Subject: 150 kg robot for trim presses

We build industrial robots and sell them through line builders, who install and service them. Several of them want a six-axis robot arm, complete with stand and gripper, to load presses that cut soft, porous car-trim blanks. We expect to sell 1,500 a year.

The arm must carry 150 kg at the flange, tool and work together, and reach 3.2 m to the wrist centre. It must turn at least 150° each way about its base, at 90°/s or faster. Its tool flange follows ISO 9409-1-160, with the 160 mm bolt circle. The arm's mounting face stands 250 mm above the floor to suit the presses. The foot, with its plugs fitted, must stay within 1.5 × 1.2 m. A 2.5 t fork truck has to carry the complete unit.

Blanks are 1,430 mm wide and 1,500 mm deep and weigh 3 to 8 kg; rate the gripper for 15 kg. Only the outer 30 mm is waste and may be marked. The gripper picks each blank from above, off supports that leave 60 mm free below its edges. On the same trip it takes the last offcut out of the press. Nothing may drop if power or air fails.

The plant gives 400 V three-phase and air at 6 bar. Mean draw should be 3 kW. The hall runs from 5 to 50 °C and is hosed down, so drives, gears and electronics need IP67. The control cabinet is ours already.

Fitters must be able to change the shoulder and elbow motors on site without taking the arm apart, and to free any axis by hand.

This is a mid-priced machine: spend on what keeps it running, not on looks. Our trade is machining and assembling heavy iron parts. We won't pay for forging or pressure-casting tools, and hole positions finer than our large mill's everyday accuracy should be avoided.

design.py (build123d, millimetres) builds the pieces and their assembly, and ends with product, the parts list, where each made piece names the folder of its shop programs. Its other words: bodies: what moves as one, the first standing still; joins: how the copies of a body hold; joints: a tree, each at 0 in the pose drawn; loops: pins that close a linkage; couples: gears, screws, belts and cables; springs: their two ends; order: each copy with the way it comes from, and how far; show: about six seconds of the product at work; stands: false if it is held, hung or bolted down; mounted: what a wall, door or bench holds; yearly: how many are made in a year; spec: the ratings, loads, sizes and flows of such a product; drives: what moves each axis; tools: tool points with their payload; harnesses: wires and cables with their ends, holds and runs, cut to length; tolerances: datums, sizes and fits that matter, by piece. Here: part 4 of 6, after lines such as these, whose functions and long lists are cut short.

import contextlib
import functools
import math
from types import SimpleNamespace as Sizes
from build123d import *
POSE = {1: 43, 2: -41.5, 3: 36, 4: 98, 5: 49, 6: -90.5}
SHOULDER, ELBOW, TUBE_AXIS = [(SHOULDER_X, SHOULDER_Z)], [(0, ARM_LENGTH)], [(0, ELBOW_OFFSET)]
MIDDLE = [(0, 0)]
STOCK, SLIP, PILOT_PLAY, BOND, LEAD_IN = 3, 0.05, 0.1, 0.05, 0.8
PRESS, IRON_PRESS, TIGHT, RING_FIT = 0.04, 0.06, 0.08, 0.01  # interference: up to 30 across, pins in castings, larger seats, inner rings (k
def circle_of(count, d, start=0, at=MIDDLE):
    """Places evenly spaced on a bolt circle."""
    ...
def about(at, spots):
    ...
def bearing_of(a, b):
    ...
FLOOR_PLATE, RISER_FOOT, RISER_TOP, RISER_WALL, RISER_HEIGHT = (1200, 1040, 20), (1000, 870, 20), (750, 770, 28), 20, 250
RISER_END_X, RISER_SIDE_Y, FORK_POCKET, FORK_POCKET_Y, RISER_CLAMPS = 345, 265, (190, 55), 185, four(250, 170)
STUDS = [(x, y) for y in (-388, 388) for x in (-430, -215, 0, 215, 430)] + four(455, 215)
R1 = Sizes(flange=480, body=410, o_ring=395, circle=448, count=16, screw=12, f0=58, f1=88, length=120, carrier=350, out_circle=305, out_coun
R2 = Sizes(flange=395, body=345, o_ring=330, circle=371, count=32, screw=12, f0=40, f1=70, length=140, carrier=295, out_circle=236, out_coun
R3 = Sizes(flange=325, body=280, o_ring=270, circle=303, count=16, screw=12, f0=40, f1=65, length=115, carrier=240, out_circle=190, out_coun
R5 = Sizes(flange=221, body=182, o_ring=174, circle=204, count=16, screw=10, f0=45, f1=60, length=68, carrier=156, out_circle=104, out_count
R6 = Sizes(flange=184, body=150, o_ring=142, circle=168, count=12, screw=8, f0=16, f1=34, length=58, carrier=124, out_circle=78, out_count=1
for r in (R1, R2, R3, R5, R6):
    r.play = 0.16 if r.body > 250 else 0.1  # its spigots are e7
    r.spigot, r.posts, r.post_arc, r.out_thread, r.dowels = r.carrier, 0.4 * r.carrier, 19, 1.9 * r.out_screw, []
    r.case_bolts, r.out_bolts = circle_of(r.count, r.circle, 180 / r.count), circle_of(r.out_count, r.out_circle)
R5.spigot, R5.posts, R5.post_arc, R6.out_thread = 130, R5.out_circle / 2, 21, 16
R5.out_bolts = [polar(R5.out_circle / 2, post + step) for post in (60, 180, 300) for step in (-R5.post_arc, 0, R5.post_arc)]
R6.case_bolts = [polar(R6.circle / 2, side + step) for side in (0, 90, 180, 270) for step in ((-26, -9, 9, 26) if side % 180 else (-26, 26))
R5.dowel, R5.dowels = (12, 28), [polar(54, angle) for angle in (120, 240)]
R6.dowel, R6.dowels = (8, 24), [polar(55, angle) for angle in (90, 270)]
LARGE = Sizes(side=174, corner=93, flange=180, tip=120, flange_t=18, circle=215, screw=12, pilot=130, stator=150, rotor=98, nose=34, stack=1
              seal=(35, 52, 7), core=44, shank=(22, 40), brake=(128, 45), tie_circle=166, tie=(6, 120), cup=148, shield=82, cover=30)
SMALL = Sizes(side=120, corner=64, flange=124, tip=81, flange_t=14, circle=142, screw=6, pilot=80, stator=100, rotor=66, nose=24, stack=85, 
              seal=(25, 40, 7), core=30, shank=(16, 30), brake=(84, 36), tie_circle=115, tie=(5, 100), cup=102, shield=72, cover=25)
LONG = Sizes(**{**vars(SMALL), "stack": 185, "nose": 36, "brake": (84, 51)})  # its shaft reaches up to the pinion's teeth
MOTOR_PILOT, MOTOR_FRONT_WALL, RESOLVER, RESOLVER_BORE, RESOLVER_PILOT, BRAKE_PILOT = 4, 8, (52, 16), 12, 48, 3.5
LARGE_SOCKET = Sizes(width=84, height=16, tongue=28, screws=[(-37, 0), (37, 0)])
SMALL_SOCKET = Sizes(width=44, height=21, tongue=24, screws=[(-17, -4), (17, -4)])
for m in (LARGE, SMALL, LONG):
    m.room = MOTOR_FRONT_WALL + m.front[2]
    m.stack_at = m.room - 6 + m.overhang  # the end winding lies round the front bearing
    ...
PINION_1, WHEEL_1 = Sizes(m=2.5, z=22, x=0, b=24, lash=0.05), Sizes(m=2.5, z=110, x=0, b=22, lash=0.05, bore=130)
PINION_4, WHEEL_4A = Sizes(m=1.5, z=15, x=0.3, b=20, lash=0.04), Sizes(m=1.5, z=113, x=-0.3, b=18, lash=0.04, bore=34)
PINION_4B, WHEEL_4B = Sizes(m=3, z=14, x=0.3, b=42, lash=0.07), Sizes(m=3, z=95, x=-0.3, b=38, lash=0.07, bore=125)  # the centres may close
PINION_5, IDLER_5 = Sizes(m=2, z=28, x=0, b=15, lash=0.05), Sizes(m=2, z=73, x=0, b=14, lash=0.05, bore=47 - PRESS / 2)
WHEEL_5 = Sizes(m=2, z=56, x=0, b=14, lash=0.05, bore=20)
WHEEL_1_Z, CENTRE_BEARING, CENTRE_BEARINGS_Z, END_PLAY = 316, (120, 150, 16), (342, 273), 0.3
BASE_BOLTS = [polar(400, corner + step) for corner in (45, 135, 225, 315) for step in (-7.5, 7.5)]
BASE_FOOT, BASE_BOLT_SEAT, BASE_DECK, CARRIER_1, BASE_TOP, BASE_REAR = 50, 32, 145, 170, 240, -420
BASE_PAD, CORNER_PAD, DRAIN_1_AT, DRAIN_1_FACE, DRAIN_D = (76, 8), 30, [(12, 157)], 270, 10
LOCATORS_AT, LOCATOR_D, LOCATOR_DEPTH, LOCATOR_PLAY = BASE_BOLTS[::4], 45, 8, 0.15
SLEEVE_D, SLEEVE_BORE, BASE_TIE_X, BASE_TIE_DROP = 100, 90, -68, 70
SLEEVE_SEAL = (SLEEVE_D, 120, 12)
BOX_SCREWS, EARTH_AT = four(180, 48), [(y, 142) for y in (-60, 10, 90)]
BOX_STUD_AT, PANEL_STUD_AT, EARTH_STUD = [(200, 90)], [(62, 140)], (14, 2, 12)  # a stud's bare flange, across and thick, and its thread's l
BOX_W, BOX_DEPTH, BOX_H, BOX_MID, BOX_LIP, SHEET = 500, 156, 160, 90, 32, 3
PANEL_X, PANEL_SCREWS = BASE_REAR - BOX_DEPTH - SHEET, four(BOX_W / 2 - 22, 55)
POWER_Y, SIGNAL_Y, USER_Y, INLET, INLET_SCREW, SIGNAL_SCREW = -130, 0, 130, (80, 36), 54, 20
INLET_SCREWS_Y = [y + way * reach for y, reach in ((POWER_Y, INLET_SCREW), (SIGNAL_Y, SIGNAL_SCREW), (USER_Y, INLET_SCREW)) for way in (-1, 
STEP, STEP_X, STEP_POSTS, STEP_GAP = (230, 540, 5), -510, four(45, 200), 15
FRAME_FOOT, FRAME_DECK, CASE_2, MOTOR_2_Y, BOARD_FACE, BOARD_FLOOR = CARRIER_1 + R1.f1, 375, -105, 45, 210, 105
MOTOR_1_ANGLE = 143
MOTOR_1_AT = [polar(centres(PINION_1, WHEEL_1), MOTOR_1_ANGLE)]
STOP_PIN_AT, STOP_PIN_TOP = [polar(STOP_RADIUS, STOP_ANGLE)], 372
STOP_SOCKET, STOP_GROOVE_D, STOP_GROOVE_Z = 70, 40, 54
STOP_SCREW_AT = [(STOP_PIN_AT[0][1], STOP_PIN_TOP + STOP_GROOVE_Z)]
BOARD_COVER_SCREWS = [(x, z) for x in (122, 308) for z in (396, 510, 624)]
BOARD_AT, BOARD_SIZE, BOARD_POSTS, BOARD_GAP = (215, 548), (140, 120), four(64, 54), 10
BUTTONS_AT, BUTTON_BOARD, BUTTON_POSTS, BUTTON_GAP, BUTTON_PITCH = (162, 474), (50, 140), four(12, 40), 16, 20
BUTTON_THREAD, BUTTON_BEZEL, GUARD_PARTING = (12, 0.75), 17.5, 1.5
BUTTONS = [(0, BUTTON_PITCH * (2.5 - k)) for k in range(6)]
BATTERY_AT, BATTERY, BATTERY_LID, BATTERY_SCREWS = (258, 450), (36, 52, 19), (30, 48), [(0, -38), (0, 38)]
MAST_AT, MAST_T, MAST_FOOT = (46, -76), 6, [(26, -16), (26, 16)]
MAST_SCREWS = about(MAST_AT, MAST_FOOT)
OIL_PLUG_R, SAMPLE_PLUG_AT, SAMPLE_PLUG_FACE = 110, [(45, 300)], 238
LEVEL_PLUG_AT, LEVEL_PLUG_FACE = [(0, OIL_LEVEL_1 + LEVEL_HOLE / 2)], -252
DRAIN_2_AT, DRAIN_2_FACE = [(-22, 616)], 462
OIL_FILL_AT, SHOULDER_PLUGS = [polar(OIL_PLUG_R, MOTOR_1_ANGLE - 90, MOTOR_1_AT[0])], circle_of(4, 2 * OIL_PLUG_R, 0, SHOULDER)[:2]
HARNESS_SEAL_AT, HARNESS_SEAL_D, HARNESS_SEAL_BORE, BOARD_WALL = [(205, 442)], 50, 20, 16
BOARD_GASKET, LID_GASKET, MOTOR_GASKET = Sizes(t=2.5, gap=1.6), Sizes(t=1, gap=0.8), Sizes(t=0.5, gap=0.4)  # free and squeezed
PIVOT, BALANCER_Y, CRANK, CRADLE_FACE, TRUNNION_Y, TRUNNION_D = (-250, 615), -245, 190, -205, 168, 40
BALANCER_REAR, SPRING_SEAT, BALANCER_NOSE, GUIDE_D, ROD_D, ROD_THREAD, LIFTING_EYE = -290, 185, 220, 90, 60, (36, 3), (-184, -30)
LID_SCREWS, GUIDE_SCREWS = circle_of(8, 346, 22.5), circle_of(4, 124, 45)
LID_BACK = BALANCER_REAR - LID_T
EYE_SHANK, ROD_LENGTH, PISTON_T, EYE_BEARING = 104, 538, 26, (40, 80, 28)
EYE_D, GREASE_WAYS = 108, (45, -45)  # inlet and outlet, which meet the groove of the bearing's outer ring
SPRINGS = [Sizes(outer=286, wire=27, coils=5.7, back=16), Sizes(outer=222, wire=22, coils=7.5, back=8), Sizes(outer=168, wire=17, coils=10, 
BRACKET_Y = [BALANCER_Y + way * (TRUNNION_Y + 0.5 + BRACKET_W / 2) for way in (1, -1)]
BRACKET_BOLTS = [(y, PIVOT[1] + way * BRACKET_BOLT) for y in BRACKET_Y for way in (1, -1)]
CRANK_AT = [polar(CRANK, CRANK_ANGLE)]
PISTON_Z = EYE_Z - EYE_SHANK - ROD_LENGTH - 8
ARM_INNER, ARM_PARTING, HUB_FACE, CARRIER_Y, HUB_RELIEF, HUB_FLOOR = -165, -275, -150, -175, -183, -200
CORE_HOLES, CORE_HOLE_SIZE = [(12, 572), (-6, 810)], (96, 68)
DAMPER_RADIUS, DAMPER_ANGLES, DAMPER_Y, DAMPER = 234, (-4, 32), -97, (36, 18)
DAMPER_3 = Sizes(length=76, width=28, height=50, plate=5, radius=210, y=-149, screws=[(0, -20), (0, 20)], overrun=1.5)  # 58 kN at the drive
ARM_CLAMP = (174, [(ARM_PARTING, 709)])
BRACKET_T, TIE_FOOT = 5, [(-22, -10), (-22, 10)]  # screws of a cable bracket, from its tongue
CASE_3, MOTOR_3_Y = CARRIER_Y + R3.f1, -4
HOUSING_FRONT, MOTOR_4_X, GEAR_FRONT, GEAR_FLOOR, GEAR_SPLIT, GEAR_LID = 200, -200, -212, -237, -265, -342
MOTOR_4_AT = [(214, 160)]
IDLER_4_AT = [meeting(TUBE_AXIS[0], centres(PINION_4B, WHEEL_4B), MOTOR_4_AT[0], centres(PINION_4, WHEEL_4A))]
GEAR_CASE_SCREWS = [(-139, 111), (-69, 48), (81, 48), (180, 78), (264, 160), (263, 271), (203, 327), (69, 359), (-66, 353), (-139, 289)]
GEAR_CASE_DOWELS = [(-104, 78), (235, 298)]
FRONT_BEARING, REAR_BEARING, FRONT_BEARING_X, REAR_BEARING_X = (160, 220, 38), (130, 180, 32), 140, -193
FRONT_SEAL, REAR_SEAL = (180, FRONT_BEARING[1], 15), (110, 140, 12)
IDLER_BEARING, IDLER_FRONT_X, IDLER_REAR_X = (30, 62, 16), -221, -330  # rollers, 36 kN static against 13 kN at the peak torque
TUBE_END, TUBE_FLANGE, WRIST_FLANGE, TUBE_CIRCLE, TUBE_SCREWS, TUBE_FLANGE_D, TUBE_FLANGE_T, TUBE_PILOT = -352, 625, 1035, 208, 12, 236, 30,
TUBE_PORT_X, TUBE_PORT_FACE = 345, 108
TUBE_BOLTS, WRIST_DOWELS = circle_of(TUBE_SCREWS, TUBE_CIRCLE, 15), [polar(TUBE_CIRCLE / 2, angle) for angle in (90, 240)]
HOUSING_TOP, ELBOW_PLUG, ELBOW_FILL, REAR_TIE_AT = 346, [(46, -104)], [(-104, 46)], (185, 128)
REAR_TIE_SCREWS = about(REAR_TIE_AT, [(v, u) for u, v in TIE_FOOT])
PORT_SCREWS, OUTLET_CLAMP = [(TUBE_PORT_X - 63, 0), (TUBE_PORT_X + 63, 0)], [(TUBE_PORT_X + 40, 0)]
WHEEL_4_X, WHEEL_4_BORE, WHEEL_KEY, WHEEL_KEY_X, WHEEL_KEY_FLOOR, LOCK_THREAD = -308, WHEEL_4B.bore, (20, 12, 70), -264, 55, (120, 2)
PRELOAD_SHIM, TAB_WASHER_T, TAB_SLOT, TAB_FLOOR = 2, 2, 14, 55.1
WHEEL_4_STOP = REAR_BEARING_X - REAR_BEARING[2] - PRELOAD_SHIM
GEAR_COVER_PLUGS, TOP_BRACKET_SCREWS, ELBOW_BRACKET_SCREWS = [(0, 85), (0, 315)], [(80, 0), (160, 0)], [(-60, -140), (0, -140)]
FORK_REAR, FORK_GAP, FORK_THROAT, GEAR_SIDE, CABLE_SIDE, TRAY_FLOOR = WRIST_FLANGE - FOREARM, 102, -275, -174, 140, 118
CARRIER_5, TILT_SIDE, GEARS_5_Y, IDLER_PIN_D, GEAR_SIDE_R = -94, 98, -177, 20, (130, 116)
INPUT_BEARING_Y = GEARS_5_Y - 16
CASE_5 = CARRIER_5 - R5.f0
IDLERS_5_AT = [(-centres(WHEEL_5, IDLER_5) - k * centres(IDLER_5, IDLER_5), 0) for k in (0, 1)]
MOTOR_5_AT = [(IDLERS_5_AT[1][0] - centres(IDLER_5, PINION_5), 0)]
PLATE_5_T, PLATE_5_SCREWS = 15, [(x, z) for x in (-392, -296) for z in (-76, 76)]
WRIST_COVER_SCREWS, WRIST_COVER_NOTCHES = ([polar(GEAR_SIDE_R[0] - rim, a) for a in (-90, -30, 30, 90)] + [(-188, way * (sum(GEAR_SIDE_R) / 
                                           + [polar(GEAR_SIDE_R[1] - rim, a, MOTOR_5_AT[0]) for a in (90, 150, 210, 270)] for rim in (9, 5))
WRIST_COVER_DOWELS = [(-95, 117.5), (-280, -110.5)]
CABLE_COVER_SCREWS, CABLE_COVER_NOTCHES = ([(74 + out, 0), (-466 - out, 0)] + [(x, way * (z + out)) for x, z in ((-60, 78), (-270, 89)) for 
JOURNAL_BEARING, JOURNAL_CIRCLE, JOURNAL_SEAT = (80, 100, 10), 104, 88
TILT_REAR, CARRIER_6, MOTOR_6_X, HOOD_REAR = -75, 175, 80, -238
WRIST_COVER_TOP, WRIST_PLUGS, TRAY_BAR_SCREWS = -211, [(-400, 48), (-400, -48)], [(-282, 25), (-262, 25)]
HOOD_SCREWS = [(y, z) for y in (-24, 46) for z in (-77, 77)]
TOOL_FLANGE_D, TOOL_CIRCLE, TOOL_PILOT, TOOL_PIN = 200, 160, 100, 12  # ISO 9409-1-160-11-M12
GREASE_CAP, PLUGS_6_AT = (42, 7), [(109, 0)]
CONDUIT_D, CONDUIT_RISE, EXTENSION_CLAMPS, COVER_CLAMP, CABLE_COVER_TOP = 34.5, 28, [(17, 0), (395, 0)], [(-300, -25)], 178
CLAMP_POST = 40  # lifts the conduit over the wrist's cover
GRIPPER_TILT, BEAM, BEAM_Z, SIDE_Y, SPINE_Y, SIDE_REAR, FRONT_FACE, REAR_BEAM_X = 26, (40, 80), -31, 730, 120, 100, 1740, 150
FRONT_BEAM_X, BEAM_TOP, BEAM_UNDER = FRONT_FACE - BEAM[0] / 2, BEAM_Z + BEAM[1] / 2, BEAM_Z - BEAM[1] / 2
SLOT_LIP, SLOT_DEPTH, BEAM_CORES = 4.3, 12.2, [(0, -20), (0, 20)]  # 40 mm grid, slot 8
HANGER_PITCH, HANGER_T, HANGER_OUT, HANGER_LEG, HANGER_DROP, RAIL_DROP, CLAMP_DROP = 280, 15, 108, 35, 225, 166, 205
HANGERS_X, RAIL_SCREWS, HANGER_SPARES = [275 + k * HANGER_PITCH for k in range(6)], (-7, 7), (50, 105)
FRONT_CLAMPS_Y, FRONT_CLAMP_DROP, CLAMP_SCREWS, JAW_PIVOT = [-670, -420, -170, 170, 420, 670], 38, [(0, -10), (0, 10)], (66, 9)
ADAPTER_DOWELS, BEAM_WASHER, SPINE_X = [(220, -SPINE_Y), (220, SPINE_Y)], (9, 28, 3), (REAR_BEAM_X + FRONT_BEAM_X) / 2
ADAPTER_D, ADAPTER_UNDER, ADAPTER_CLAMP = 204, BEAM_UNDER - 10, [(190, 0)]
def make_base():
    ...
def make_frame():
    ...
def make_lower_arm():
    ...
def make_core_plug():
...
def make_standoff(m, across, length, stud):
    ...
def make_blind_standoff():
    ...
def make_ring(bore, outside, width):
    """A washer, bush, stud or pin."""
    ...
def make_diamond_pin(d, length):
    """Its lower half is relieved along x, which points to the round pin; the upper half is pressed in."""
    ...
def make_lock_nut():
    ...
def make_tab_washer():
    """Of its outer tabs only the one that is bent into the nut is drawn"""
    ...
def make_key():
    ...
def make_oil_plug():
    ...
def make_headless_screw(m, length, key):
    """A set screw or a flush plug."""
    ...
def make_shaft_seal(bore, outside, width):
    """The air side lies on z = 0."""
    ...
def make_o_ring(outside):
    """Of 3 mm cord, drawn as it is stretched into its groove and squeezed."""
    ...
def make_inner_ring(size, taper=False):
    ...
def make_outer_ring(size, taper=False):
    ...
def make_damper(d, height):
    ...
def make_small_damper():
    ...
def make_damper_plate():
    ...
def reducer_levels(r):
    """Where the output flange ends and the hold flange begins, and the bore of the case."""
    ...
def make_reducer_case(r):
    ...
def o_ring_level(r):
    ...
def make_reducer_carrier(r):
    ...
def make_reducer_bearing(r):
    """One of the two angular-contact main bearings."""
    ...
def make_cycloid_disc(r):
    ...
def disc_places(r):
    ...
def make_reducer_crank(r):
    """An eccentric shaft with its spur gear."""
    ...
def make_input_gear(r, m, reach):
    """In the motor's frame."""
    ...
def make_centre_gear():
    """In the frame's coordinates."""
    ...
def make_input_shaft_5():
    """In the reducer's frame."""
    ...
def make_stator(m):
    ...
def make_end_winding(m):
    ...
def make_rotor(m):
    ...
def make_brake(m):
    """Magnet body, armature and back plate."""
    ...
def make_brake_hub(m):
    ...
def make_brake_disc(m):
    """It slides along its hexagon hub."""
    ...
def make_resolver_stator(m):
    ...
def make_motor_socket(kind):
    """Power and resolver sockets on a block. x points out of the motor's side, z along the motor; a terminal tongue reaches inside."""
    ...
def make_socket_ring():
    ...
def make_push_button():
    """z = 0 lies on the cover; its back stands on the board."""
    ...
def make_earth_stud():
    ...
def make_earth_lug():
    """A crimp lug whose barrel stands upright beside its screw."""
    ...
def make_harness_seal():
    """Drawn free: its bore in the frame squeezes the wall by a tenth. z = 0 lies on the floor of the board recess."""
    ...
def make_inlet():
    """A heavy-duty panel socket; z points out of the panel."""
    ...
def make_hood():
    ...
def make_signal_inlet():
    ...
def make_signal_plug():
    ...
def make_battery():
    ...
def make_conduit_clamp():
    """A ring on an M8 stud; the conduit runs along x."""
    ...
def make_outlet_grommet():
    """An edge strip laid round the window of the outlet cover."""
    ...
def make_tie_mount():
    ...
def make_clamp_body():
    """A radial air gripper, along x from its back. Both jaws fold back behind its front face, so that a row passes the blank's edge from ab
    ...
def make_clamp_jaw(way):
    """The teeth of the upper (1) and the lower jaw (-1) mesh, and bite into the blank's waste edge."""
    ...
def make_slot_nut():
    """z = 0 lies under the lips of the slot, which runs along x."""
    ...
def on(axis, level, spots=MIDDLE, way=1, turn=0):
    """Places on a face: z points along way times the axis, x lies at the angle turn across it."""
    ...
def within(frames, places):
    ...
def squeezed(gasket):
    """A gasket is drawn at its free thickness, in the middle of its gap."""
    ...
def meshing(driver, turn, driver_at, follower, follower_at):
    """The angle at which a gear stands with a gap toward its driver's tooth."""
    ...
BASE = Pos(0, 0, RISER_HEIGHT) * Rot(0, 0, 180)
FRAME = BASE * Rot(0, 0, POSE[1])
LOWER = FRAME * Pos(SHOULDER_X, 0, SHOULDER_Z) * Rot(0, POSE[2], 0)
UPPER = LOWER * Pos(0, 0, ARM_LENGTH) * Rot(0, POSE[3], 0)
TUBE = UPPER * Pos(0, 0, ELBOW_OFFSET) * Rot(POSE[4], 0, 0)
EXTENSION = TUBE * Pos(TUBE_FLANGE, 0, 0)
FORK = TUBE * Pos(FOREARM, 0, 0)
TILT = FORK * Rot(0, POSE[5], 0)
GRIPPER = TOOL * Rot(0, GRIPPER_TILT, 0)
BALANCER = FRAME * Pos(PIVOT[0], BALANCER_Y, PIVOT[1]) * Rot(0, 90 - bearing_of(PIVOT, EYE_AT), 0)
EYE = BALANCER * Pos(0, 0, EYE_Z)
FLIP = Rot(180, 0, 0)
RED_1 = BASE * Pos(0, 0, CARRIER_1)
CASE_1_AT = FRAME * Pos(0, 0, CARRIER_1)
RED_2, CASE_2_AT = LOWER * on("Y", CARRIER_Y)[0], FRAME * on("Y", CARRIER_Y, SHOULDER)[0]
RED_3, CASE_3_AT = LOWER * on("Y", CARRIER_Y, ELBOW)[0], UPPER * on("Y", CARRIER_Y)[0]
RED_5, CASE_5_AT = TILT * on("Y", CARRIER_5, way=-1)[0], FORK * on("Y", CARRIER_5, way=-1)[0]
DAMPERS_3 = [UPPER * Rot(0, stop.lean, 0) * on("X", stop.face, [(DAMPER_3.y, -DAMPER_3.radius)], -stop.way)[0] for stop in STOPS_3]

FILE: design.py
MOTOR = {1: FRAME * on("Z", FRAME_DECK, MOTOR_1_AT, turn=MOTOR_1_ANGLE - 90)[0], 2: FRAME * on("Y", MOTOR_2_Y, SHOULDER, turn=180)[0], 3: UPPER * on("Y", MOTOR_3_Y)[0],
         4: UPPER * on("X", MOTOR_4_X, MOTOR_4_AT, turn=90)[0], 5: FORK * on("Y", CASE_5, MOTOR_5_AT, turn=180)[0], 6: TILT * on("X", MOTOR_6_X, way=-1)[0]}
LARGE_MOTORS, SMALL_MOTORS, WRIST_MOTORS = [MOTOR[k] for k in (1, 2, 3)], [MOTOR[k] for k in (4, 5, 6)], [MOTOR[k] for k in (5, 6)]
SMALL_REARS = [MOTOR[4] * Pos(0, 0, LONG.stack - SMALL.stack)] + WRIST_MOTORS
BRAKE_BACKS = [MOTOR[n] * Pos(0, 0, m.brake_at + m.brake[1]) for n, m in enumerate((LARGE, LARGE, LARGE, LONG, SMALL, SMALL), 1)]

SOCKETS = within(LARGE_MOTORS, Pos(LARGE.side / 2 - 1, 0, LARGE.socket_at)) + within(SMALL_REARS, Pos(SMALL.side / 2 - 1, 0, SMALL.socket_at))
MOTOR_EARTHS = within(LARGE_MOTORS, on("Z", LARGE.brake_at, LARGE.earth_at)) + within(SMALL_REARS, on("Z", SMALL.brake_at, SMALL.earth_at))

TURN_PINION_1 = meshing(WHEEL_1, 0, MIDDLE[0], PINION_1, MOTOR_1_AT[0])
TURN_IDLER_4 = meshing(WHEEL_4B, POSE[4], TUBE_AXIS[0], PINION_4B, IDLER_4_AT[0])
TURN_PINION_4 = meshing(WHEEL_4A, 0, IDLER_4_AT[0], PINION_4, MOTOR_4_AT[0])
TURN_IDLERS_5 = [meshing(WHEEL_5, 0, MIDDLE[0], IDLER_5, IDLERS_5_AT[0])]
TURN_IDLERS_5.append(meshing(IDLER_5, TURN_IDLERS_5[0], IDLERS_5_AT[0], IDLER_5, IDLERS_5_AT[1]))
TURN_PINION_5 = meshing(IDLER_5, TURN_IDLERS_5[1], IDLERS_5_AT[1], PINION_5, MOTOR_5_AT[0])

FOOT_Z = FLOOR_PLATE[2] - RISER_HEIGHT
WALL_Z, ROOF_Z = FOOT_Z + RISER_FOOT[2], BOX_MID + BOX_H / 2 + 2 * SHEET
INLETS = within(BASE, on("X", PANEL_X, [(POWER_Y, BOX_MID), (USER_Y, BOX_MID)], -1))
SIGNAL_INLET = BASE * on("X", PANEL_X, [(SIGNAL_Y, BOX_MID)], -1)[0]
EARTH_STUDS = within(BASE, on("X", BASE_REAR - SHEET, BOX_STUD_AT, -1) + on("X", PANEL_X + SHEET, PANEL_STUD_AT))
BOARD_Y, COVER_BACK = BOARD_FLOOR + STOCK + BOARD_GAP, BOARD_FACE + BOARD_GASKET.gap
COVER_Y = COVER_BACK + SHEET
LID_Y = COVER_Y + LID_GASKET.gap

SIDES = [(way, x) for way in (1, -1) for x in HANGERS_X]
HANGERS = [GRIPPER * on("X", x - way * HANGER_T / 2, [(way * SIDE_Y, BEAM_UNDER)], way, 90 - 90 * way)[0] for way, x in SIDES]
HANGER_SCREWS = [(x, way * SIDE_Y) for way, x in SIDES[:5] + SIDES[6:]]
FRONT_SLOT = [(y, BEAM_Z - 20) for y in FRONT_CLAMPS_Y]
SIDE_CLAMPS = [GRIPPER * Pos(x, way * (SIDE_Y + HANGER_OUT - HANGER_LEG), BEAM_UNDER - CLAMP_DROP) * Rot(0, 0, -90 * way) for way, x in SIDES]
FRONT_CLAMPS = [GRIPPER * Pos(FRONT_FACE + 6, y, z - FRONT_CLAMP_DROP) for y, z in FRONT_SLOT]
CLAMPS = SIDE_CLAMPS + FRONT_CLAMPS
JAW_PLACES = within(CLAMPS, [Location(), FLIP])
BEAM_JOINTS = [(x, BEAM_Z + z) for x in (REAR_BEAM_X, FRONT_BEAM_X) for _, z in BEAM_CORES]
SPINE_JOINTS = [(y, BEAM_Z + z) for y in (-SPINE_Y, SPINE_Y) for _, z in BEAM_CORES]
BEAM_SEATS = within(GRIPPER, on("X", REAR_BEAM_X - 20, SPINE_JOINTS, -1) + on("X", FRONT_FACE, SPINE_JOINTS) + on("Y", SIDE_Y + 20, BEAM_JOINTS) + on("Y", -SIDE_Y - 20, BEAM_JOINTS, -1))

SCREWS = {  # ISO 4762, class 12.9: thread, length
    "Bracket screw": (8, 16), "Box screw": (6, 12), "Earth screw": (6, 12), "Panel screw": (5, 12), "Step screw": (5, 12), "Inlet screw": (4, 12), "Case 1 screw": (12, 55),
    "Carrier 1 screw": (16, 50), "Board screw": (4, 6), "Board cover screw": (6, 16), "Guard screw": (4, 10), "Battery screw": (4, 12), "Case 2 screw": (12, 55), "Carrier 2 screw": (16, 50),
    "Lid screw": (12, 45), "Cap screw": (10, 20), "Guide screw": (8, 30), "Pivot screw": (16, 50), "Case 3 screw": (12, 45), "Carrier 3 screw": (16, 50), "Gear cover screw": (8, 70),
    "Port screw": (6, 12), "Tube screw": (12, 50), "Case 5 screw": (10, 35), "Carrier 5 screw": (12, 85), "Plate screw": (6, 25), "Wrist cover screw": (6, 30), "Journal screw": (6, 16),
    "Tray screw": (6, 12), "Hood screw": (5, 16), "Case 6 screw": (8, 90), "Carrier 6 screw": (10, 20), "Large brake screw": (5, 60), "Long brake screw": (5, 65),
    "Small brake screw": (5, 50), "Large tie screw": (6, 120), "Large motor screw": (12, 35), "Small tie screw": (5, 100), "Small motor screw": (6, 25), "Socket screw": (4, 14),
    "Tool screw": (12, 30), "Beam screw": (8, 65), "Adapter screw": (8, 20), "Deck screw": (8, 14), "Hanger screw": (8, 40), "Rail screw": (6, 16), "Clamp plate screw": (8, 16),
    "Side clamp screw": (5, 45), "Front clamp screw": (5, 16), "Valve screw": (8, 16), "Motor earth screw": (4, 10), "Damper screw": (6, 16)}

if __name__ == "__main__":
    screw = {name: make_cap_screw(*size) for name, size in SCREWS.items()}
    riser_end_wall = make_riser_end_wall()
    riser_side_wall = make_riser_side_wall()
    riser_stud = make_ring(0, 20, -80)
    riser_washer = make_ring(21, 37, 3)
    riser_nut = make_nut(20, 30, 18)
    base_washer = make_ring(25, 44, 4)
    base_bolt = make_hexagon_bolt(24, 65, 36, 15)
    locating_sleeve = make_locating_sleeve()
    taper_plug = make_headless_screw(16, 10, 8)
    small_taper_plug = make_headless_screw(10, 8, 5)
    grease_screw = make_headless_screw(6, 8, 3)
    panel_nut = make_nut(5, 10, 4)
    step_post = make_standoff(5, 8, STEP_GAP, 8)
    step_nut = make_nut(5, 8, 4.7)
    panel_socket = make_inlet()
    weld_nut = make_nut(4, 9, 3.5)
    earth_washer = make_ring(6.4, 12, 1.6)
    earth_stud = make_earth_stud()
    earth_nut = make_nut(6, 10, 5.2)
    earth_lug = make_earth_lug()
    floor_cable_plug = make_hood()
    reducer_1_main_bearing = make_reducer_bearing(R1)
    reducer_1_cycloid_disc = make_cycloid_disc(R1)
    reducer_1_crank = make_reducer_crank(R1)
    oil_plug = make_oil_plug()
    board_post = make_standoff(4, 7, BOARD_GAP, 8)
    button_post = make_blind_standoff()
    push_button = make_push_button()
    button_nut = make_nut(BUTTON_THREAD[0], 14, 2.5)
    gasket_washer = make_ring(6.4, 12, BOARD_GASKET.gap)
    centre_bearing_inner_ring = make_inner_ring(CENTRE_BEARING)
    centre_bearing_outer_ring = make_outer_ring(CENTRE_BEARING)
    reducer_2_main_bearing = make_reducer_bearing(R2)
    reducer_2_cycloid_disc = make_cycloid_disc(R2)
    reducer_2_crank = make_reducer_crank(R2)
    core_plug = make_core_plug()
    damper = make_damper(*DAMPER)
    small_damper = make_small_damper()
    damper_plate = make_damper_plate()
    hub_bracket = make_hub_bracket()
    guide_bush = make_ring(ROD_D + 0.05, ROD_D + 5, 30)
    side_shaft = make_side_shaft()
    pivot_bracket = make_pivot_bracket()
    pivot_bush = make_ring(TRUNNION_D + 0.03, TRUNNION_D + 4, 12)
    reducer_3_main_bearing = make_reducer_bearing(R3)
    reducer_3_cycloid_disc = make_cycloid_disc(R3)
    reducer_3_crank = make_reducer_crank(R3)
    pinion_shaft_bearing_inner_ring = make_inner_ring(IDLER_BEARING)
    pinion_shaft_bearing_outer_ring = make_outer_ring(IDLER_BEARING)
    cover_dowel = make_ring(0, 8, 24)
    wrist_dowel = make_ring(0, TOOL_PIN, 28)
    cover_diamond_pin = make_diamond_pin(8, 24)
    clamp_post = make_standoff(8, 17, CLAMP_POST, 12)
    conduit_clamp = make_conduit_clamp()
    reducer_5_main_bearing = make_reducer_bearing(R5)
    reducer_5_cycloid_disc = make_cycloid_disc(R5)
    reducer_5_crank = make_reducer_crank(R5)
    axis_5_idler = make_axis_5_idler()
    idler_bearing_inner_ring = make_inner_ring((20, 47, 14))
    idler_bearing_outer_ring = make_outer_ring((20, 47, 14))
    idler_pin = make_idler_pin()
    reducer_6_main_bearing = make_reducer_bearing(R6)
    reducer_6_cycloid_disc = make_cycloid_disc(R6)
    reducer_6_crank = make_reducer_crank(R6)
    large_brake = make_brake(LARGE)
    large_brake_disc = make_brake_disc(LARGE)
    large_brake_hub = make_brake_hub(LARGE)
    large_motor_housing = make_large_motor_housing()
    large_motor_shaft = make_large_motor_shaft()
    large_motor_stator = make_stator(LARGE)
    large_motor_rotor = make_rotor(LARGE)
    large_motor_winding = make_end_winding(LARGE)
    long_brake = make_brake(LONG)
    long_brake_disc = make_brake_disc(LONG)
    long_brake_hub = make_brake_hub(LONG)
    long_motor_winding = make_end_winding(LONG)
    small_brake = make_brake(SMALL)
    small_brake_disc = make_brake_disc(SMALL)
    small_brake_hub = make_brake_hub(SMALL)
    small_motor_housing = make_small_motor_housing()
    small_motor_shaft = make_small_motor_shaft()
    small_motor_stator = make_stator(SMALL)
    small_motor_rotor = make_rotor(SMALL)
    small_motor_winding = make_end_winding(SMALL)
    large_motor_seal = make_shaft_seal(*LARGE.seal)
    large_front_bearing_inner_ring = make_inner_ring(LARGE.front)
    large_front_bearing_outer_ring = make_outer_ring(LARGE.front)
    large_rear_bearing_inner_ring = make_inner_ring(LARGE.rear)
    large_rear_bearing_outer_ring = make_outer_ring(LARGE.rear)
    large_wave_washer = make_ring(LARGE.rear[1] - 7, LARGE.rear[1] - 0.5, 1)
    large_end_shield = make_large_end_shield()
    large_resolver_stator = make_resolver_stator(LARGE)
    large_resolver_rotor = make_ring(RESOLVER_BORE + BOND, 35, RESOLVER[1] - 2)
    large_motor_cover = make_large_motor_cover()
    large_motor_gasket = make_large_motor_gasket()
    small_motor_seal = make_shaft_seal(*SMALL.seal)
    small_front_bearing_inner_ring = make_inner_ring(SMALL.front)
    small_front_bearing_outer_ring = make_outer_ring(SMALL.front)
    small_rear_bearing_inner_ring = make_inner_ring(SMALL.rear)
    small_rear_bearing_outer_ring = make_outer_ring(SMALL.rear)
    small_wave_washer = make_ring(SMALL.rear[1] - 7, SMALL.rear[1] - 0.5, 1)
    small_end_shield = make_small_end_shield()
    small_resolver_stator = make_resolver_stator(SMALL)
    small_motor_cover = make_small_motor_cover()
    small_motor_gasket = make_small_motor_gasket()
    large_motor_socket = make_motor_socket(LARGE_SOCKET)
    small_motor_socket = make_motor_socket(SMALL_SOCKET)
    socket_o_ring = make_socket_ring()
    adapter_cheek = make_adapter_cheek()
    beam_washer = make_ring(*BEAM_WASHER)
    spine_beam = make_spine_beam()
    cross_beam = make_cross_beam()
    side_beam = make_side_beam()
    under_slot_nut = make_slot_nut()
    fence = make_fence()
    hanger = make_hanger()
    rail = make_rail()
    clamp_plate = make_clamp_plate()
    air_clamp = make_clamp_body()
    air_clamp_jaw = make_clamp_jaw(1)
    air_clamp_lower_jaw = make_clamp_jaw(-1)
    assembly = Compound(children=[
        # ---- riser
        BASE * Pos(0, 0, -RISER_HEIGHT) * make_floor_plate(),  # Floor plate-1
        BASE * Pos(0, 0, FOOT_Z) * make_riser_foot(),  # Riser foot-1
        *[place * riser_end_wall for place in within([BASE, BASE * Rot(0, 0, 180)], on("X", RISER_END_X, [(0, WALL_Z)]))],  # Riser end wall
        *[place * riser_side_wall for place in within([BASE, BASE * Rot(0, 0, 180)], on("Y", -RISER_SIDE_Y, [(0, WALL_Z)], -1))],  # Riser side wall
        BASE * Pos(0, 0, -RISER_TOP[2]) * make_riser_top(),  # Riser top-1
        *[place * locating_sleeve for place in within(BASE, on("Z", 0, LOCATORS_AT))],  # Locating sleeve
        *[place * riser_stud for place in within(BASE, on("Z", 80 - RISER_HEIGHT, STUDS))],  # Riser stud
        *[place * riser_washer for place in within(BASE, on("Z", WALL_Z, STUDS))],  # Riser washer
        *[place * riser_nut for place in within(BASE, on("Z", WALL_Z + 3, STUDS))],  # Riser nut
        # ---- base
        BASE * make_base(),  # Base-1
        *[place * base_washer for place in within(BASE, on("Z", BASE_BOLT_SEAT, BASE_BOLTS))],  # Base washer
        *[place * base_bolt for place in within(BASE, on("Z", BASE_BOLT_SEAT + 4, BASE_BOLTS))],  # Base bolt
        BASE * Pos(0, 0, BASE_DECK) * make_cable_sleeve(),  # Cable sleeve-1
        BASE * Pos(BASE_TIE_X, 0, BASE_DECK) * FLIP * make_base_bracket(),  # Base bracket-1
        *[place * screw["Bracket screw"] for place in within(BASE, on("Z", BASE_DECK - SHEET, about((BASE_TIE_X, 0), TIE_FOOT), -1))],  # Bracket screw
        BASE * on("X", BASE_REAR - BOX_DEPTH, [(0, BOX_MID)])[0] * make_connector_box(),  # Connector box-1
        *[place * screw["Box screw"] for place in within(BASE, on("X", BASE_REAR - SHEET, about((0, BOX_MID), BOX_SCREWS), -1))],  # Box screw
        *[place * earth_washer for place in within(BASE, on("X", BASE_REAR, EARTH_AT, -1)) + within(EARTH_STUDS, Pos(0, 0, EARTH_STUD[1]))],  # Earth washer
        *[place * screw["Earth screw"] for place in within(BASE, on("X", BASE_REAR - 1.6, EARTH_AT, -1))],  # Earth screw
        BASE * on("Z", ROOF_Z, [(PANEL_X, 0)], -1, 180)[0] * make_connector_panel(),  # Connector panel-1
        *[place * earth_stud for place in EARTH_STUDS],  # Earth stud
        *[place * earth_nut for place in within(EARTH_STUDS, Pos(0, 0, EARTH_STUD[1] + 1.6))],  # Earth nut
        *[place * panel_nut for place in within(BASE, on("X", PANEL_X + 2 * SHEET, about((0, BOX_MID), PANEL_SCREWS)))],  # Panel nut
        *[place * screw["Panel screw"] for place in within(BASE, on("X", PANEL_X, about((0, BOX_MID), PANEL_SCREWS), -1))],  # Panel screw
        *[place * step_post for place in within(BASE, on("Z", ROOF_Z, about((STEP_X, 0), STEP_POSTS)))],  # Step post
        BASE * Pos(STEP_X, 0, ROOF_Z + STEP_GAP) * make_step_plate(),  # Step plate-1
        *[place * step_nut for place in within(BASE, on("Z", ROOF_Z - SHEET, about((STEP_X, 0), STEP_POSTS), -1))],  # Step nut
        *[place * screw["Step screw"] for place in within(BASE, on("Z", ROOF_Z + STEP_GAP + STEP[2], about((STEP_X, 0), STEP_POSTS)))],  # Step screw
        *[place * panel_socket for place in INLETS],  # Panel socket
        SIGNAL_INLET * make_signal_inlet(),  # Signal socket-1
        *[place * weld_nut for place in within(BASE, on("X", PANEL_X + SHEET, [(y, BOX_MID) for y in INLET_SCREWS_Y]))],  # Weld nut
        *[place * screw["Inlet screw"] for place in within(BASE, on("X", PANEL_X - 5, [(y, BOX_MID) for y in INLET_SCREWS_Y], -1))],  # Inlet screw
        *[place * floor_cable_plug for place in INLETS],  # Floor cable plug
        SIGNAL_INLET * make_signal_plug(),  # Signal plug-1
        # ---- axis 1 and frame
        CASE_1_AT * make_reducer_case(R1),  # Reducer 1 case-1
        CASE_1_AT * Pos(0, 0, o_ring_level(R1)) * make_o_ring(R1.body),  # Reducer 1 O-ring-1
        RED_1 * make_reducer_carrier(R1),  # Reducer 1 carrier-1
        *[place * reducer_1_main_bearing for place in within(RED_1, [Pos(0, 0, reducer_levels(R1)[0]) * FLIP, Pos(0, 0, reducer_levels(R1)[1])])],  # Reducer 1 main bearing
        *[place * reducer_1_cycloid_disc for place in within(RED_1, disc_places(R1))],  # Reducer 1 cycloid disc
        *[place * reducer_1_crank for place in within(RED_1, on("Z", 0, circle_of(3, 2 * R1.crank)))],  # Reducer 1 crank
        *[place * screw["Case 1 screw"] for place in within(CASE_1_AT, on("Z", R1.f0, R1.case_bolts, -1))],  # Case 1 screw
        *[place * screw["Carrier 1 screw"] for place in within(RED_1, on("Z", BASE_DECK - CARRIER_1, R1.out_bolts, -1))],  # Carrier 1 screw
        FRAME * make_centre_gear(),  # Reducer 1 centre gear-1
        FRAME * Pos(0, 0, WHEEL_1_Z) * make_axis_1_wheel(),  # Axis 1 wheel-1
        FRAME * on("Z", FRAME_DECK, MOTOR_1_AT, turn=TURN_PINION_1)[0] * make_axis_1_pinion(),  # Axis 1 pinion-1
        *[place * centre_bearing_inner_ring for place in [FRAME * Pos(0, 0, z) for z in CENTRE_BEARINGS_Z]],  # Centre bearing inner ring
        *[place * centre_bearing_outer_ring for place in [FRAME * Pos(0, 0, z) for z in CENTRE_BEARINGS_Z]],  # Centre bearing outer ring
        FRAME * Pos(0, 0, 376) * FLIP * make_shaft_seal(*SLEEVE_SEAL),  # Sleeve seal-1
        FRAME * make_frame(),  # Frame-1
        FRAME * on("Z", STOP_PIN_TOP, STOP_PIN_AT)[0] * make_stop_pin(),  # Stop pin-1
        FRAME * on("X", STOP_PIN_AT[0][0] + STOP_GROOVE_D / 2 + 16, STOP_SCREW_AT)[0] * make_headless_screw(10, 16, 5),  # Stop screw-1
        *[place * taper_plug for place in within(BASE, on("Y", DRAIN_1_FACE, DRAIN_1_AT)) + within(FRAME, on("X", DRAIN_2_FACE, DRAIN_2_AT)) + within(UPPER, on("Y", MOTOR_3_Y + STOCK, ELBOW_FILL)) + within(FRAME, on("X", LEVEL_PLUG_FACE, LEVEL_PLUG_AT, -1))],  # Taper plug

        *[place * oil_plug for place in within(FRAME, on("Z", FRAME_DECK, OIL_FILL_AT) + on("Y", SAMPLE_PLUG_FACE, SAMPLE_PLUG_AT) + on("Y", MOTOR_2_Y, SHOULDER_PLUGS))],  # Oil plug
        FRAME * Pos(*MAST_AT, FRAME_DECK + STOCK) * Rot(0, 0, 180) * make_cable_mast(),  # Cable mast-1
        *[place * screw["Bracket screw"] for place in within(FRAME, on("Z", FRAME_DECK + STOCK + MAST_T, MAST_SCREWS))],  # Bracket screw
        *[place * board_post for place in within(FRAME, on("Y", BOARD_Y - BOARD_GAP, about(BOARD_AT, BOARD_POSTS)))],  # Board post
        FRAME * on("Y", BOARD_Y, [BOARD_AT])[0] * make_measurement_board(),  # Measurement board-1
        FRAME * on("Y", BOARD_FLOOR + STOCK, HARNESS_SEAL_AT)[0] * make_harness_seal(),  # Harness seal-1
        FRAME * on("Y", COVER_BACK, way=-1)[0] * squeezed(BOARD_GASKET) * make_board_gasket(),  # Board gasket-1
        *[place * gasket_washer for place in within(FRAME, on("Y", BOARD_FACE, BOARD_COVER_SCREWS))],  # Gasket washer
        *[place * screw["Board screw"] for place in within(FRAME, on("Y", BOARD_Y + 1.6, about(BOARD_AT, BOARD_POSTS)))],  # Board screw
        FRAME * on("Y", COVER_Y, way=-1)[0] * make_board_cover(),  # Board cover-1
        *[place * screw["Board cover screw"] for place in within(FRAME, on("Y", COVER_Y, BOARD_COVER_SCREWS))],  # Board cover screw
        FRAME * on("Y", COVER_Y, [BUTTONS_AT])[0] * make_button_guard(),  # Button guard-1
        *[place * screw["Guard screw"] for place in within(FRAME, on("Y", COVER_Y + 2.5, about(BUTTONS_AT, BUTTON_POSTS)))],  # Guard screw
        *[place * button_post for place in within(FRAME, on("Y", COVER_BACK, about(BUTTONS_AT, BUTTON_POSTS), -1))],  # Button post
        *[place * push_button for place in within(FRAME, on("Y", COVER_Y, about(BUTTONS_AT, BUTTONS)))],  # Push button
        *[place * button_nut for place in within(FRAME, on("Y", COVER_BACK, about(BUTTONS_AT, BUTTONS), -1))],  # Button nut
        FRAME * on("Y", COVER_BACK - BUTTON_GAP - 1.6, [BUTTONS_AT])[0] * make_brake_release_board(),  # Brake release board-1
        *[place * screw["Board screw"] for place in within(FRAME, on("Y", COVER_BACK - BUTTON_GAP - 1.6, about(BUTTONS_AT, BUTTON_POSTS), -1))],  # Board screw
        FRAME * on("Y", LID_Y, [BATTERY_AT], -1)[0] * make_battery(),  # Battery-1
        *[place * weld_nut for place in within(FRAME, on("Y", COVER_BACK, about(BATTERY_AT, BATTERY_SCREWS), -1))],  # Weld nut
        FRAME * on("Y", COVER_Y, [BATTERY_AT])[0] * squeezed(LID_GASKET) * make_lid_gasket(),  # Lid gasket-1
        FRAME * on("Y", LID_Y, [BATTERY_AT])[0] * make_battery_lid(),  # Battery lid-1
        *[place * screw["Battery screw"] for place in within(FRAME, on("Y", LID_Y + SHEET, about(BATTERY_AT, BATTERY_SCREWS)))],  # Battery screw
        # ---- axis 2 and lower arm
        CASE_2_AT * make_reducer_case(R2),  # Reducer 2 case-1
        CASE_2_AT * Pos(0, 0, o_ring_level(R2)) * make_o_ring(R2.body),  # Reducer 2 O-ring-1
        RED_2 * make_reducer_carrier(R2),  # Reducer 2 carrier-1
        *[place * reducer_2_main_bearing for place in within(RED_2, [Pos(0, 0, reducer_levels(R2)[0]) * FLIP, Pos(0, 0, reducer_levels(R2)[1])])],  # Reducer 2 main bearing
        *[place * reducer_2_cycloid_disc for place in within(RED_2, disc_places(R2))],  # Reducer 2 cycloid disc
        *[place * reducer_2_crank for place in within(RED_2, on("Z", 0, circle_of(3, 2 * R2.crank)))],  # Reducer 2 crank
        *[place * screw["Case 2 screw"] for place in within(CASE_2_AT, on("Z", R2.f0, R2.case_bolts, -1))],  # Case 2 screw
        *[place * screw["Carrier 2 screw"] for place in within(RED_2, on("Z", HUB_FLOOR - CARRIER_Y, R2.out_bolts, -1))],  # Carrier 2 screw
        MOTOR[2] * make_input_gear(R2, LARGE, MOTOR_2_Y - CARRIER_Y - R2.length - 2),  # Reducer 2 input gear-1
        LOWER * make_lower_arm(),  # Lower arm-1
        *[place * core_plug for place in within(LOWER, on("Y", ARM_INNER, CORE_HOLES, turn=90))],  # Core plug
        *[place * damper for place in [LOWER * Rot(0, lean, 0) * on("X", 0, [(DAMPER_Y, DAMPER_RADIUS)], way)[0] for lean, way in zip(DAMPER_ANGLES, (-1, 1))]],  # Damper
        *[place * hub_bracket for place in within(LOWER, on("Y", HUB_FLOOR - STOCK, MIDDLE + ELBOW, -1))],  # Hub bracket
        *[place * screw["Bracket screw"] for place in within(LOWER, on("Y", HUB_FLOOR - STOCK - BRACKET_T, TIE_FOOT + about(ELBOW[0], TIE_FOOT), -1))],  # Bracket screw
        # ---- balancer
        BALANCER * make_balancer_housing(),  # Balancer housing-1
        BALANCER * Pos(0, 0, BALANCER_REAR) * FLIP * make_balancer_lid(),  # Balancer lid-1
        *[place * screw["Lid screw"] for place in within(BALANCER, on("Z", LID_BACK, LID_SCREWS[:3] + LID_SCREWS[5:], -1) + on("Z", LID_BACK - SHEET, LID_SCREWS[3:5], -1))],  # Lid screw
        BALANCER * Pos(0, 0, LID_BACK - SHEET) * Rot(0, 0, 180) * make_balancer_bracket(),  # Balancer bracket-1
        BALANCER * Pos(0, 0, LID_BACK) * FLIP * make_balancer_cap(),  # Balancer cap-1
        *[place * screw["Cap screw"] for place in within(BALANCER, on("Z", LID_BACK - SHEET, circle_of(4, 120, 45), -1))],  # Cap screw
        BALANCER * Pos(0, 0, BALANCER_NOSE) * make_guide_sleeve(),  # Guide sleeve-1
        *[place * guide_bush for place in within(BALANCER, [Pos(0, 0, BALANCER_NOSE - 18), Pos(0, 0, BALANCER_NOSE - 128)])],  # Guide bush
        *[place * screw["Guide screw"] for place in within(BALANCER, on("Z", BALANCER_NOSE + 14, GUIDE_SCREWS))],  # Guide screw
        EYE * Pos(0, 0, -EYE_SHANK) * make_piston_rod(),  # Piston rod-1
        BALANCER * Pos(0, 0, PISTON_Z) * make_piston(),  # Piston-1
        BALANCER * Pos(0, 0, PISTON_Z + 8 - PISTON_T) * FLIP * make_nut(ROD_THREAD[0], 55, 29),  # Piston nut-1
        BALANCER * Pos(0, 0, PISTON_Z - SPRINGS[0].back) * make_outer_spring(),  # Outer spring-1
        BALANCER * Pos(0, 0, PISTON_Z - SPRINGS[1].back) * make_middle_spring(),  # Middle spring-1
        BALANCER * Pos(0, 0, PISTON_Z) * make_inner_spring(),  # Inner spring-1
        EYE * make_rod_eye(),  # Rod eye-1
        *[place * grease_screw for place in [EYE * Rot(0, lean, 0) * Pos(0, 0, EYE_D / 2 - 0.5) for lean in GREASE_WAYS]],  # Grease screw
        EYE * on("Y", -EYE_BEARING[2] / 2)[0] * make_inner_ring(EYE_BEARING),  # Eye bearing inner ring-1
        EYE * on("Y", -EYE_BEARING[2] / 2)[0] * make_outer_ring(EYE_BEARING),  # Eye bearing outer ring-1
        LOWER * on("Y", BALANCER_Y, CRANK_AT, -1)[0] * make_crank_pin(),  # Crank pin-1
        LOWER * on("Y", BALANCER_Y, CRANK_AT, -1)[0] * make_crank_spacer(),  # Crank spacer-1
        *[place * side_shaft for place in within(BALANCER, on("Y", TRUNNION_Y) + on("Y", -TRUNNION_Y, way=-1))],  # Side shaft
        *[place * pivot_bracket for place in [FRAME * on("Y", y, [PIVOT])[0] for y in BRACKET_Y]],  # Pivot bracket
        *[place * pivot_bush for place in within(BALANCER, on("Y", TRUNNION_Y - 13) + on("Y", 13 - TRUNNION_Y, way=-1))],  # Pivot bush
        *[place * screw["Pivot screw"] for place in within(FRAME, on("X", CRADLE_FACE - 24, BRACKET_BOLTS, -1))],  # Pivot screw
        # ---- axis 3 and arm housing
        CASE_3_AT * make_reducer_case(R3),  # Reducer 3 case-1
        CASE_3_AT * Pos(0, 0, o_ring_level(R3)) * make_o_ring(R3.body),  # Reducer 3 O-ring-1
        RED_3 * make_reducer_carrier(R3),  # Reducer 3 carrier-1
        *[place * reducer_3_main_bearing for place in within(RED_3, [Pos(0, 0, reducer_levels(R3)[0]) * FLIP, Pos(0, 0, reducer_levels(R3)[1])])],  # Reducer 3 main bearing
        *[place * reducer_3_cycloid_disc for place in within(RED_3, disc_places(R3))],  # Reducer 3 cycloid disc
        *[place * reducer_3_crank for place in within(RED_3, on("Z", 0, circle_of(3, 2 * R3.crank)))],  # Reducer 3 crank
        *[place * screw["Case 3 screw"] for place in within(CASE_3_AT, on("Z", R3.f0, R3.case_bolts, -1))],  # Case 3 screw
        *[place * screw["Carrier 3 screw"] for place in within(RED_3, on("Z", HUB_FLOOR - CARRIER_Y, R3.out_bolts, -1))],  # Carrier 3 screw
        MOTOR[3] * make_input_gear(R3, LARGE, MOTOR_3_Y - CARRIER_Y - R3.length - 2),  # Reducer 3 input gear-1
        UPPER * make_arm_housing(),  # Arm housing-1
        *[place * small_damper for place in DAMPERS_3],  # Small damper
        *[place * damper_plate for place in DAMPERS_3],  # Damper plate
        *[place * screw["Damper screw"] for place in within(DAMPERS_3, on("Z", DAMPER_3.plate, DAMPER_3.screws))],  # Damper screw
        UPPER * Pos(0, 0, HOUSING_TOP) * make_top_bracket(),  # Top bracket-1
        UPPER * on("Y", MOTOR_3_Y, turn=-90)[0] * make_elbow_bracket(),  # Elbow bracket-1
        UPPER * on("X", GEAR_LID, [REAR_TIE_AT], -1, 90)[0] * make_rear_bracket(),  # Rear bracket-1
        *[place * screw["Bracket screw"] for place in within(UPPER, on("Z", HOUSING_TOP + BRACKET_T, TOP_BRACKET_SCREWS) + on("Y", MOTOR_3_Y + BRACKET_T, ELBOW_BRACKET_SCREWS) + on("X", GEAR_LID - BRACKET_T, REAR_TIE_SCREWS, -1))],  # Bracket screw
        # ---- axis 4
        TUBE * make_tube_shaft(),  # Tube shaft-1
        UPPER * on("X", FRONT_BEARING_X, TUBE_AXIS)[0] * make_inner_ring(FRONT_BEARING, True),  # Front tube bearing inner ring-1
        UPPER * on("X", FRONT_BEARING_X, TUBE_AXIS)[0] * make_outer_ring(FRONT_BEARING, True),  # Front tube bearing outer ring-1
        UPPER * on("X", REAR_BEARING_X, TUBE_AXIS, -1)[0] * make_inner_ring(REAR_BEARING, True),  # Rear tube bearing inner ring-1
        UPPER * on("X", REAR_BEARING_X, TUBE_AXIS, -1)[0] * make_outer_ring(REAR_BEARING, True),  # Rear tube bearing outer ring-1
        UPPER * on("X", HOUSING_FRONT - 1, TUBE_AXIS, -1)[0] * make_shaft_seal(*FRONT_SEAL),  # Front tube seal-1
        UPPER * on("X", -346, TUBE_AXIS)[0] * make_shaft_seal(*REAR_SEAL),  # Rear tube seal-1
        TUBE * on("X", WHEEL_4_X)[0] * make_axis_4_wheel(),  # Axis 4 wheel-1
        TUBE * on("Y", WHEEL_KEY_FLOOR, [(WHEEL_KEY_X, 0)])[0] * make_key(),  # Wheel key-1
        TUBE * on("X", WHEEL_4_STOP)[0] * make_preload_shim(),  # Preload shim-1
        TUBE * on("X", WHEEL_4_X, way=-1)[0] * make_tab_washer(),  # Tab washer-1
        TUBE * on("X", WHEEL_4_X - TAB_WASHER_T, way=-1)[0] * make_lock_nut(),  # Lock nut-1
        UPPER * on("X", IDLER_REAR_X, IDLER_4_AT, turn=TURN_IDLER_4)[0] * make_axis_4_pinion_shaft(),  # Axis 4 pinion shaft-1
        UPPER * on("X", IDLER_REAR_X + 70, IDLER_4_AT)[0] * make_axis_4_first_wheel(),  # Axis 4 first wheel-1
        *[place * pinion_shaft_bearing_inner_ring for place in within(UPPER, on("X", IDLER_FRONT_X, IDLER_4_AT, -1) + on("X", IDLER_REAR_X, IDLER_4_AT))],  # Pinion shaft bearing inner ring
        *[place * pinion_shaft_bearing_outer_ring for place in within(UPPER, on("X", IDLER_FRONT_X, IDLER_4_AT, -1) + on("X", IDLER_REAR_X, IDLER_4_AT))],  # Pinion shaft bearing outer ring
        UPPER * on("X", MOTOR_4_X, MOTOR_4_AT, turn=TURN_PINION_4)[0] * make_axis_4_pinion(),  # Axis 4 pinion-1
        UPPER * make_gear_cover(),  # Gear cover-1
        *[place * screw["Gear cover screw"] for place in within(UPPER, on("X", GEAR_SPLIT - 55, GEAR_CASE_SCREWS, -1))],  # Gear cover screw
        *[place * cover_dowel for place in within(UPPER, on("X", GEAR_SPLIT - 12, GEAR_CASE_DOWELS[:1])) + within(FORK, on("Y", GEAR_SIDE - 12, WRIST_COVER_DOWELS[:1]))],  # Cover dowel
        UPPER * on("X", GEAR_SPLIT - 12, GEAR_CASE_DOWELS, turn=bearing_of(*GEAR_CASE_DOWELS))[1] * cover_diamond_pin,  # Cover diamond pin-1
        FORK * on("Y", GEAR_SIDE - 12, WRIST_COVER_DOWELS, turn=bearing_of(*WRIST_COVER_DOWELS))[1] * cover_diamond_pin,  # Cover diamond pin-2
        *[place * oil_plug for place in within(UPPER, on("Y", MOTOR_3_Y, ELBOW_PLUG) + on("X", GEAR_LID, GEAR_COVER_PLUGS, -1)) + within(FORK, on("Y", WRIST_COVER_TOP, WRIST_PLUGS, -1))],  # Oil plug
        TUBE * on("Y", -TUBE_PORT_FACE, way=-1)[0] * make_port_cover(),  # Port cover-1
        TUBE * on("Y", TUBE_PORT_FACE + SHEET, way=-1)[0] * make_outlet_cover(),  # Outlet cover-1
        TUBE * on("Y", TUBE_PORT_FACE + SHEET, way=-1)[0] * make_outlet_grommet(),  # Outlet grommet-1
        TUBE * on("Y", TUBE_PORT_FACE, OUTLET_CLAMP, -1)[0] * make_nut(8, 13, 6.8),  # Outlet nut-1
        *[place * screw["Port screw"] for place in within(TUBE, on("Y", -TUBE_PORT_FACE - SHEET, PORT_SCREWS, -1) + on("Y", TUBE_PORT_FACE + SHEET, PORT_SCREWS))],  # Port screw
        EXTENSION * make_arm_extension(),  # Arm extension-1
        *[place * screw["Tube screw"] for place in within(TUBE, on("X", TUBE_FLANGE - TUBE_FLANGE_T, TUBE_BOLTS, -1) + on("X", WRIST_FLANGE - TUBE_FLANGE_T, TUBE_BOLTS, -1))],  # Tube screw
        FORK * on("X", FORK_REAR - 14, WRIST_DOWELS)[0] * wrist_dowel,  # Wrist dowel-1
        FORK * on("X", FORK_REAR + 14, WRIST_DOWELS, -1, bearing_of(*WRIST_DOWELS))[1] * make_diamond_pin(TOOL_PIN, 28),  # Wrist diamond pin-1
        *[place * clamp_post for place in within(EXTENSION, on("Y", TUBE_FLANGE_D / 2, EXTENSION_CLAMPS[1:]))],  # Clamp post
        *[place * conduit_clamp for place in within(EXTENSION, on("Y", TUBE_FLANGE_D / 2, EXTENSION_CLAMPS[:1]) + on("Y", TUBE_FLANGE_D / 2 + CLAMP_POST, EXTENSION_CLAMPS[1:])) + within(FORK, on("Y", CABLE_COVER_TOP, COVER_CLAMP)) + within(GRIPPER, on("Z", ADAPTER_UNDER, ADAPTER_CLAMP, -1)) + within(TUBE, on("Y", TUBE_PORT_FACE + SHEET, OUTLET_CLAMP))],  # Conduit clamp
        LOWER * on("X", *ARM_CLAMP, turn=90)[0] * make_tie_mount(),  # Tie mount-1
        # ---- axis 5
        FORK * make_wrist_fork(),  # Wrist fork-1
        CASE_5_AT * make_reducer_case(R5),  # Reducer 5 case-1
        CASE_5_AT * Pos(0, 0, o_ring_level(R5)) * make_o_ring(R5.body),  # Reducer 5 O-ring-1
        RED_5 * make_reducer_carrier(R5),  # Reducer 5 carrier-1
        *[place * reducer_5_main_bearing for place in within(RED_5, [Pos(0, 0, reducer_levels(R5)[0]) * FLIP, Pos(0, 0, reducer_levels(R5)[1])])],  # Reducer 5 main bearing
        *[place * reducer_5_cycloid_disc for place in within(RED_5, disc_places(R5))],  # Reducer 5 cycloid disc
        *[place * reducer_5_crank for place in within(RED_5, on("Z", 0, circle_of(3, 2 * R5.crank)))],  # Reducer 5 crank
        *[place * screw["Case 5 screw"] for place in within(CASE_5_AT, on("Z", R5.f1, R5.case_bolts))],  # Case 5 screw
        *[place * screw["Carrier 5 screw"] for place in within(RED_5, on("Z", R5.length, R5.out_bolts))],  # Carrier 5 screw
        TILT * on("Y", CARRIER_5 - R5.dowel[1] / 2, R5.dowels)[0] * make_ring(0, R5.dowel[0] + RING_FIT, R5.dowel[1]),  # Tilt dowel-1
        TILT * on("Y", CARRIER_5 - R5.dowel[1] / 2, R5.dowels, turn=bearing_of(*R5.dowels))[1] * make_diamond_pin(*R5.dowel),  # Tilt diamond pin-1
        CASE_5_AT * make_input_shaft_5(),  # Reducer 5 input shaft-1
        FORK * on("Y", GEARS_5_Y, way=-1)[0] * make_axis_5_wheel(),  # Axis 5 wheel-1
        FORK * on("Y", INPUT_BEARING_Y, way=-1)[0] * make_inner_ring((17, 35, 10)),  # Input bearing inner ring-1
        FORK * on("Y", INPUT_BEARING_Y, way=-1)[0] * make_outer_ring((17, 35, 10)),  # Input bearing outer ring-1
        *[place * axis_5_idler for place in [FORK * on("Y", GEARS_5_Y, [spot], -1, turn)[0] for spot, turn in zip(IDLERS_5_AT, TURN_IDLERS_5)]],  # Axis 5 idler
        *[place * idler_bearing_inner_ring for place in within(FORK, on("Y", GEARS_5_Y, IDLERS_5_AT, -1))],  # Idler bearing inner ring
        *[place * idler_bearing_outer_ring for place in within(FORK, on("Y", GEARS_5_Y, IDLERS_5_AT, -1))],  # Idler bearing outer ring
        *[place * idler_pin for place in within(FORK, on("Y", CASE_5, IDLERS_5_AT, -1))],  # Idler pin
        FORK * on("Y", CASE_5, MOTOR_5_AT, turn=TURN_PINION_5)[0] * make_axis_5_pinion(),  # Axis 5 pinion-1
        FORK * on("Y", CASE_5, MOTOR_5_AT, -1)[0] * make_motor_5_plate(),  # Motor 5 plate-1
        *[place * screw["Plate screw"] for place in within(FORK, on("Y", CASE_5 - PLATE_5_T, PLATE_5_SCREWS, -1))],  # Plate screw
        FORK * make_wrist_gear_cover(),  # Wrist gear cover-1
        FORK * make_wrist_cable_cover(),  # Wrist cable cover-1
        *[place * screw["Wrist cover screw"] for place in within(FORK, on("Y", GEAR_SIDE - 18, WRIST_COVER_SCREWS, -1) + on("Y", CABLE_SIDE + 18, CABLE_COVER_SCREWS))],  # Wrist cover screw
        FORK * on("Y", TRAY_FLOOR)[0] * make_journal(),  # Journal-1
        *[place * screw["Journal screw"] for place in within(FORK, on("Y", TRAY_FLOOR + 5, circle_of(4, JOURNAL_CIRCLE, 45)))],  # Journal screw
        FORK * on("Y", TILT_SIDE, way=-1)[0] * make_inner_ring(JOURNAL_BEARING),  # Journal bearing inner ring-1
        FORK * on("Y", TILT_SIDE, way=-1)[0] * make_outer_ring(JOURNAL_BEARING),  # Journal bearing outer ring-1
        FORK * on("Y", TRAY_FLOOR + STOCK + SHEET, way=-1)[0] * make_tray_bar(),  # Tray bar-1
        *[place * screw["Tray screw"] for place in within(FORK, on("Y", TRAY_FLOOR + STOCK + SHEET, TRAY_BAR_SCREWS))],  # Tray screw
        # ---- axis 6
        TILT * make_tilt_housing(),  # Tilt housing-1
        TILT * make_motor_hood(),  # Motor hood-1
        *[place * screw["Hood screw"] for place in within(TILT, on("X", TILT_REAR - 6, HOOD_SCREWS, -1))],  # Hood screw
        TILT * make_axis_6_adapter(),  # Axis 6 adapter-1
        *[place * small_taper_plug for place in [TILT * on("Z", way * (R6.flange / 2 - 1), PLUGS_6_AT, way)[0] for way in (1, -1)]],  # Small taper plug
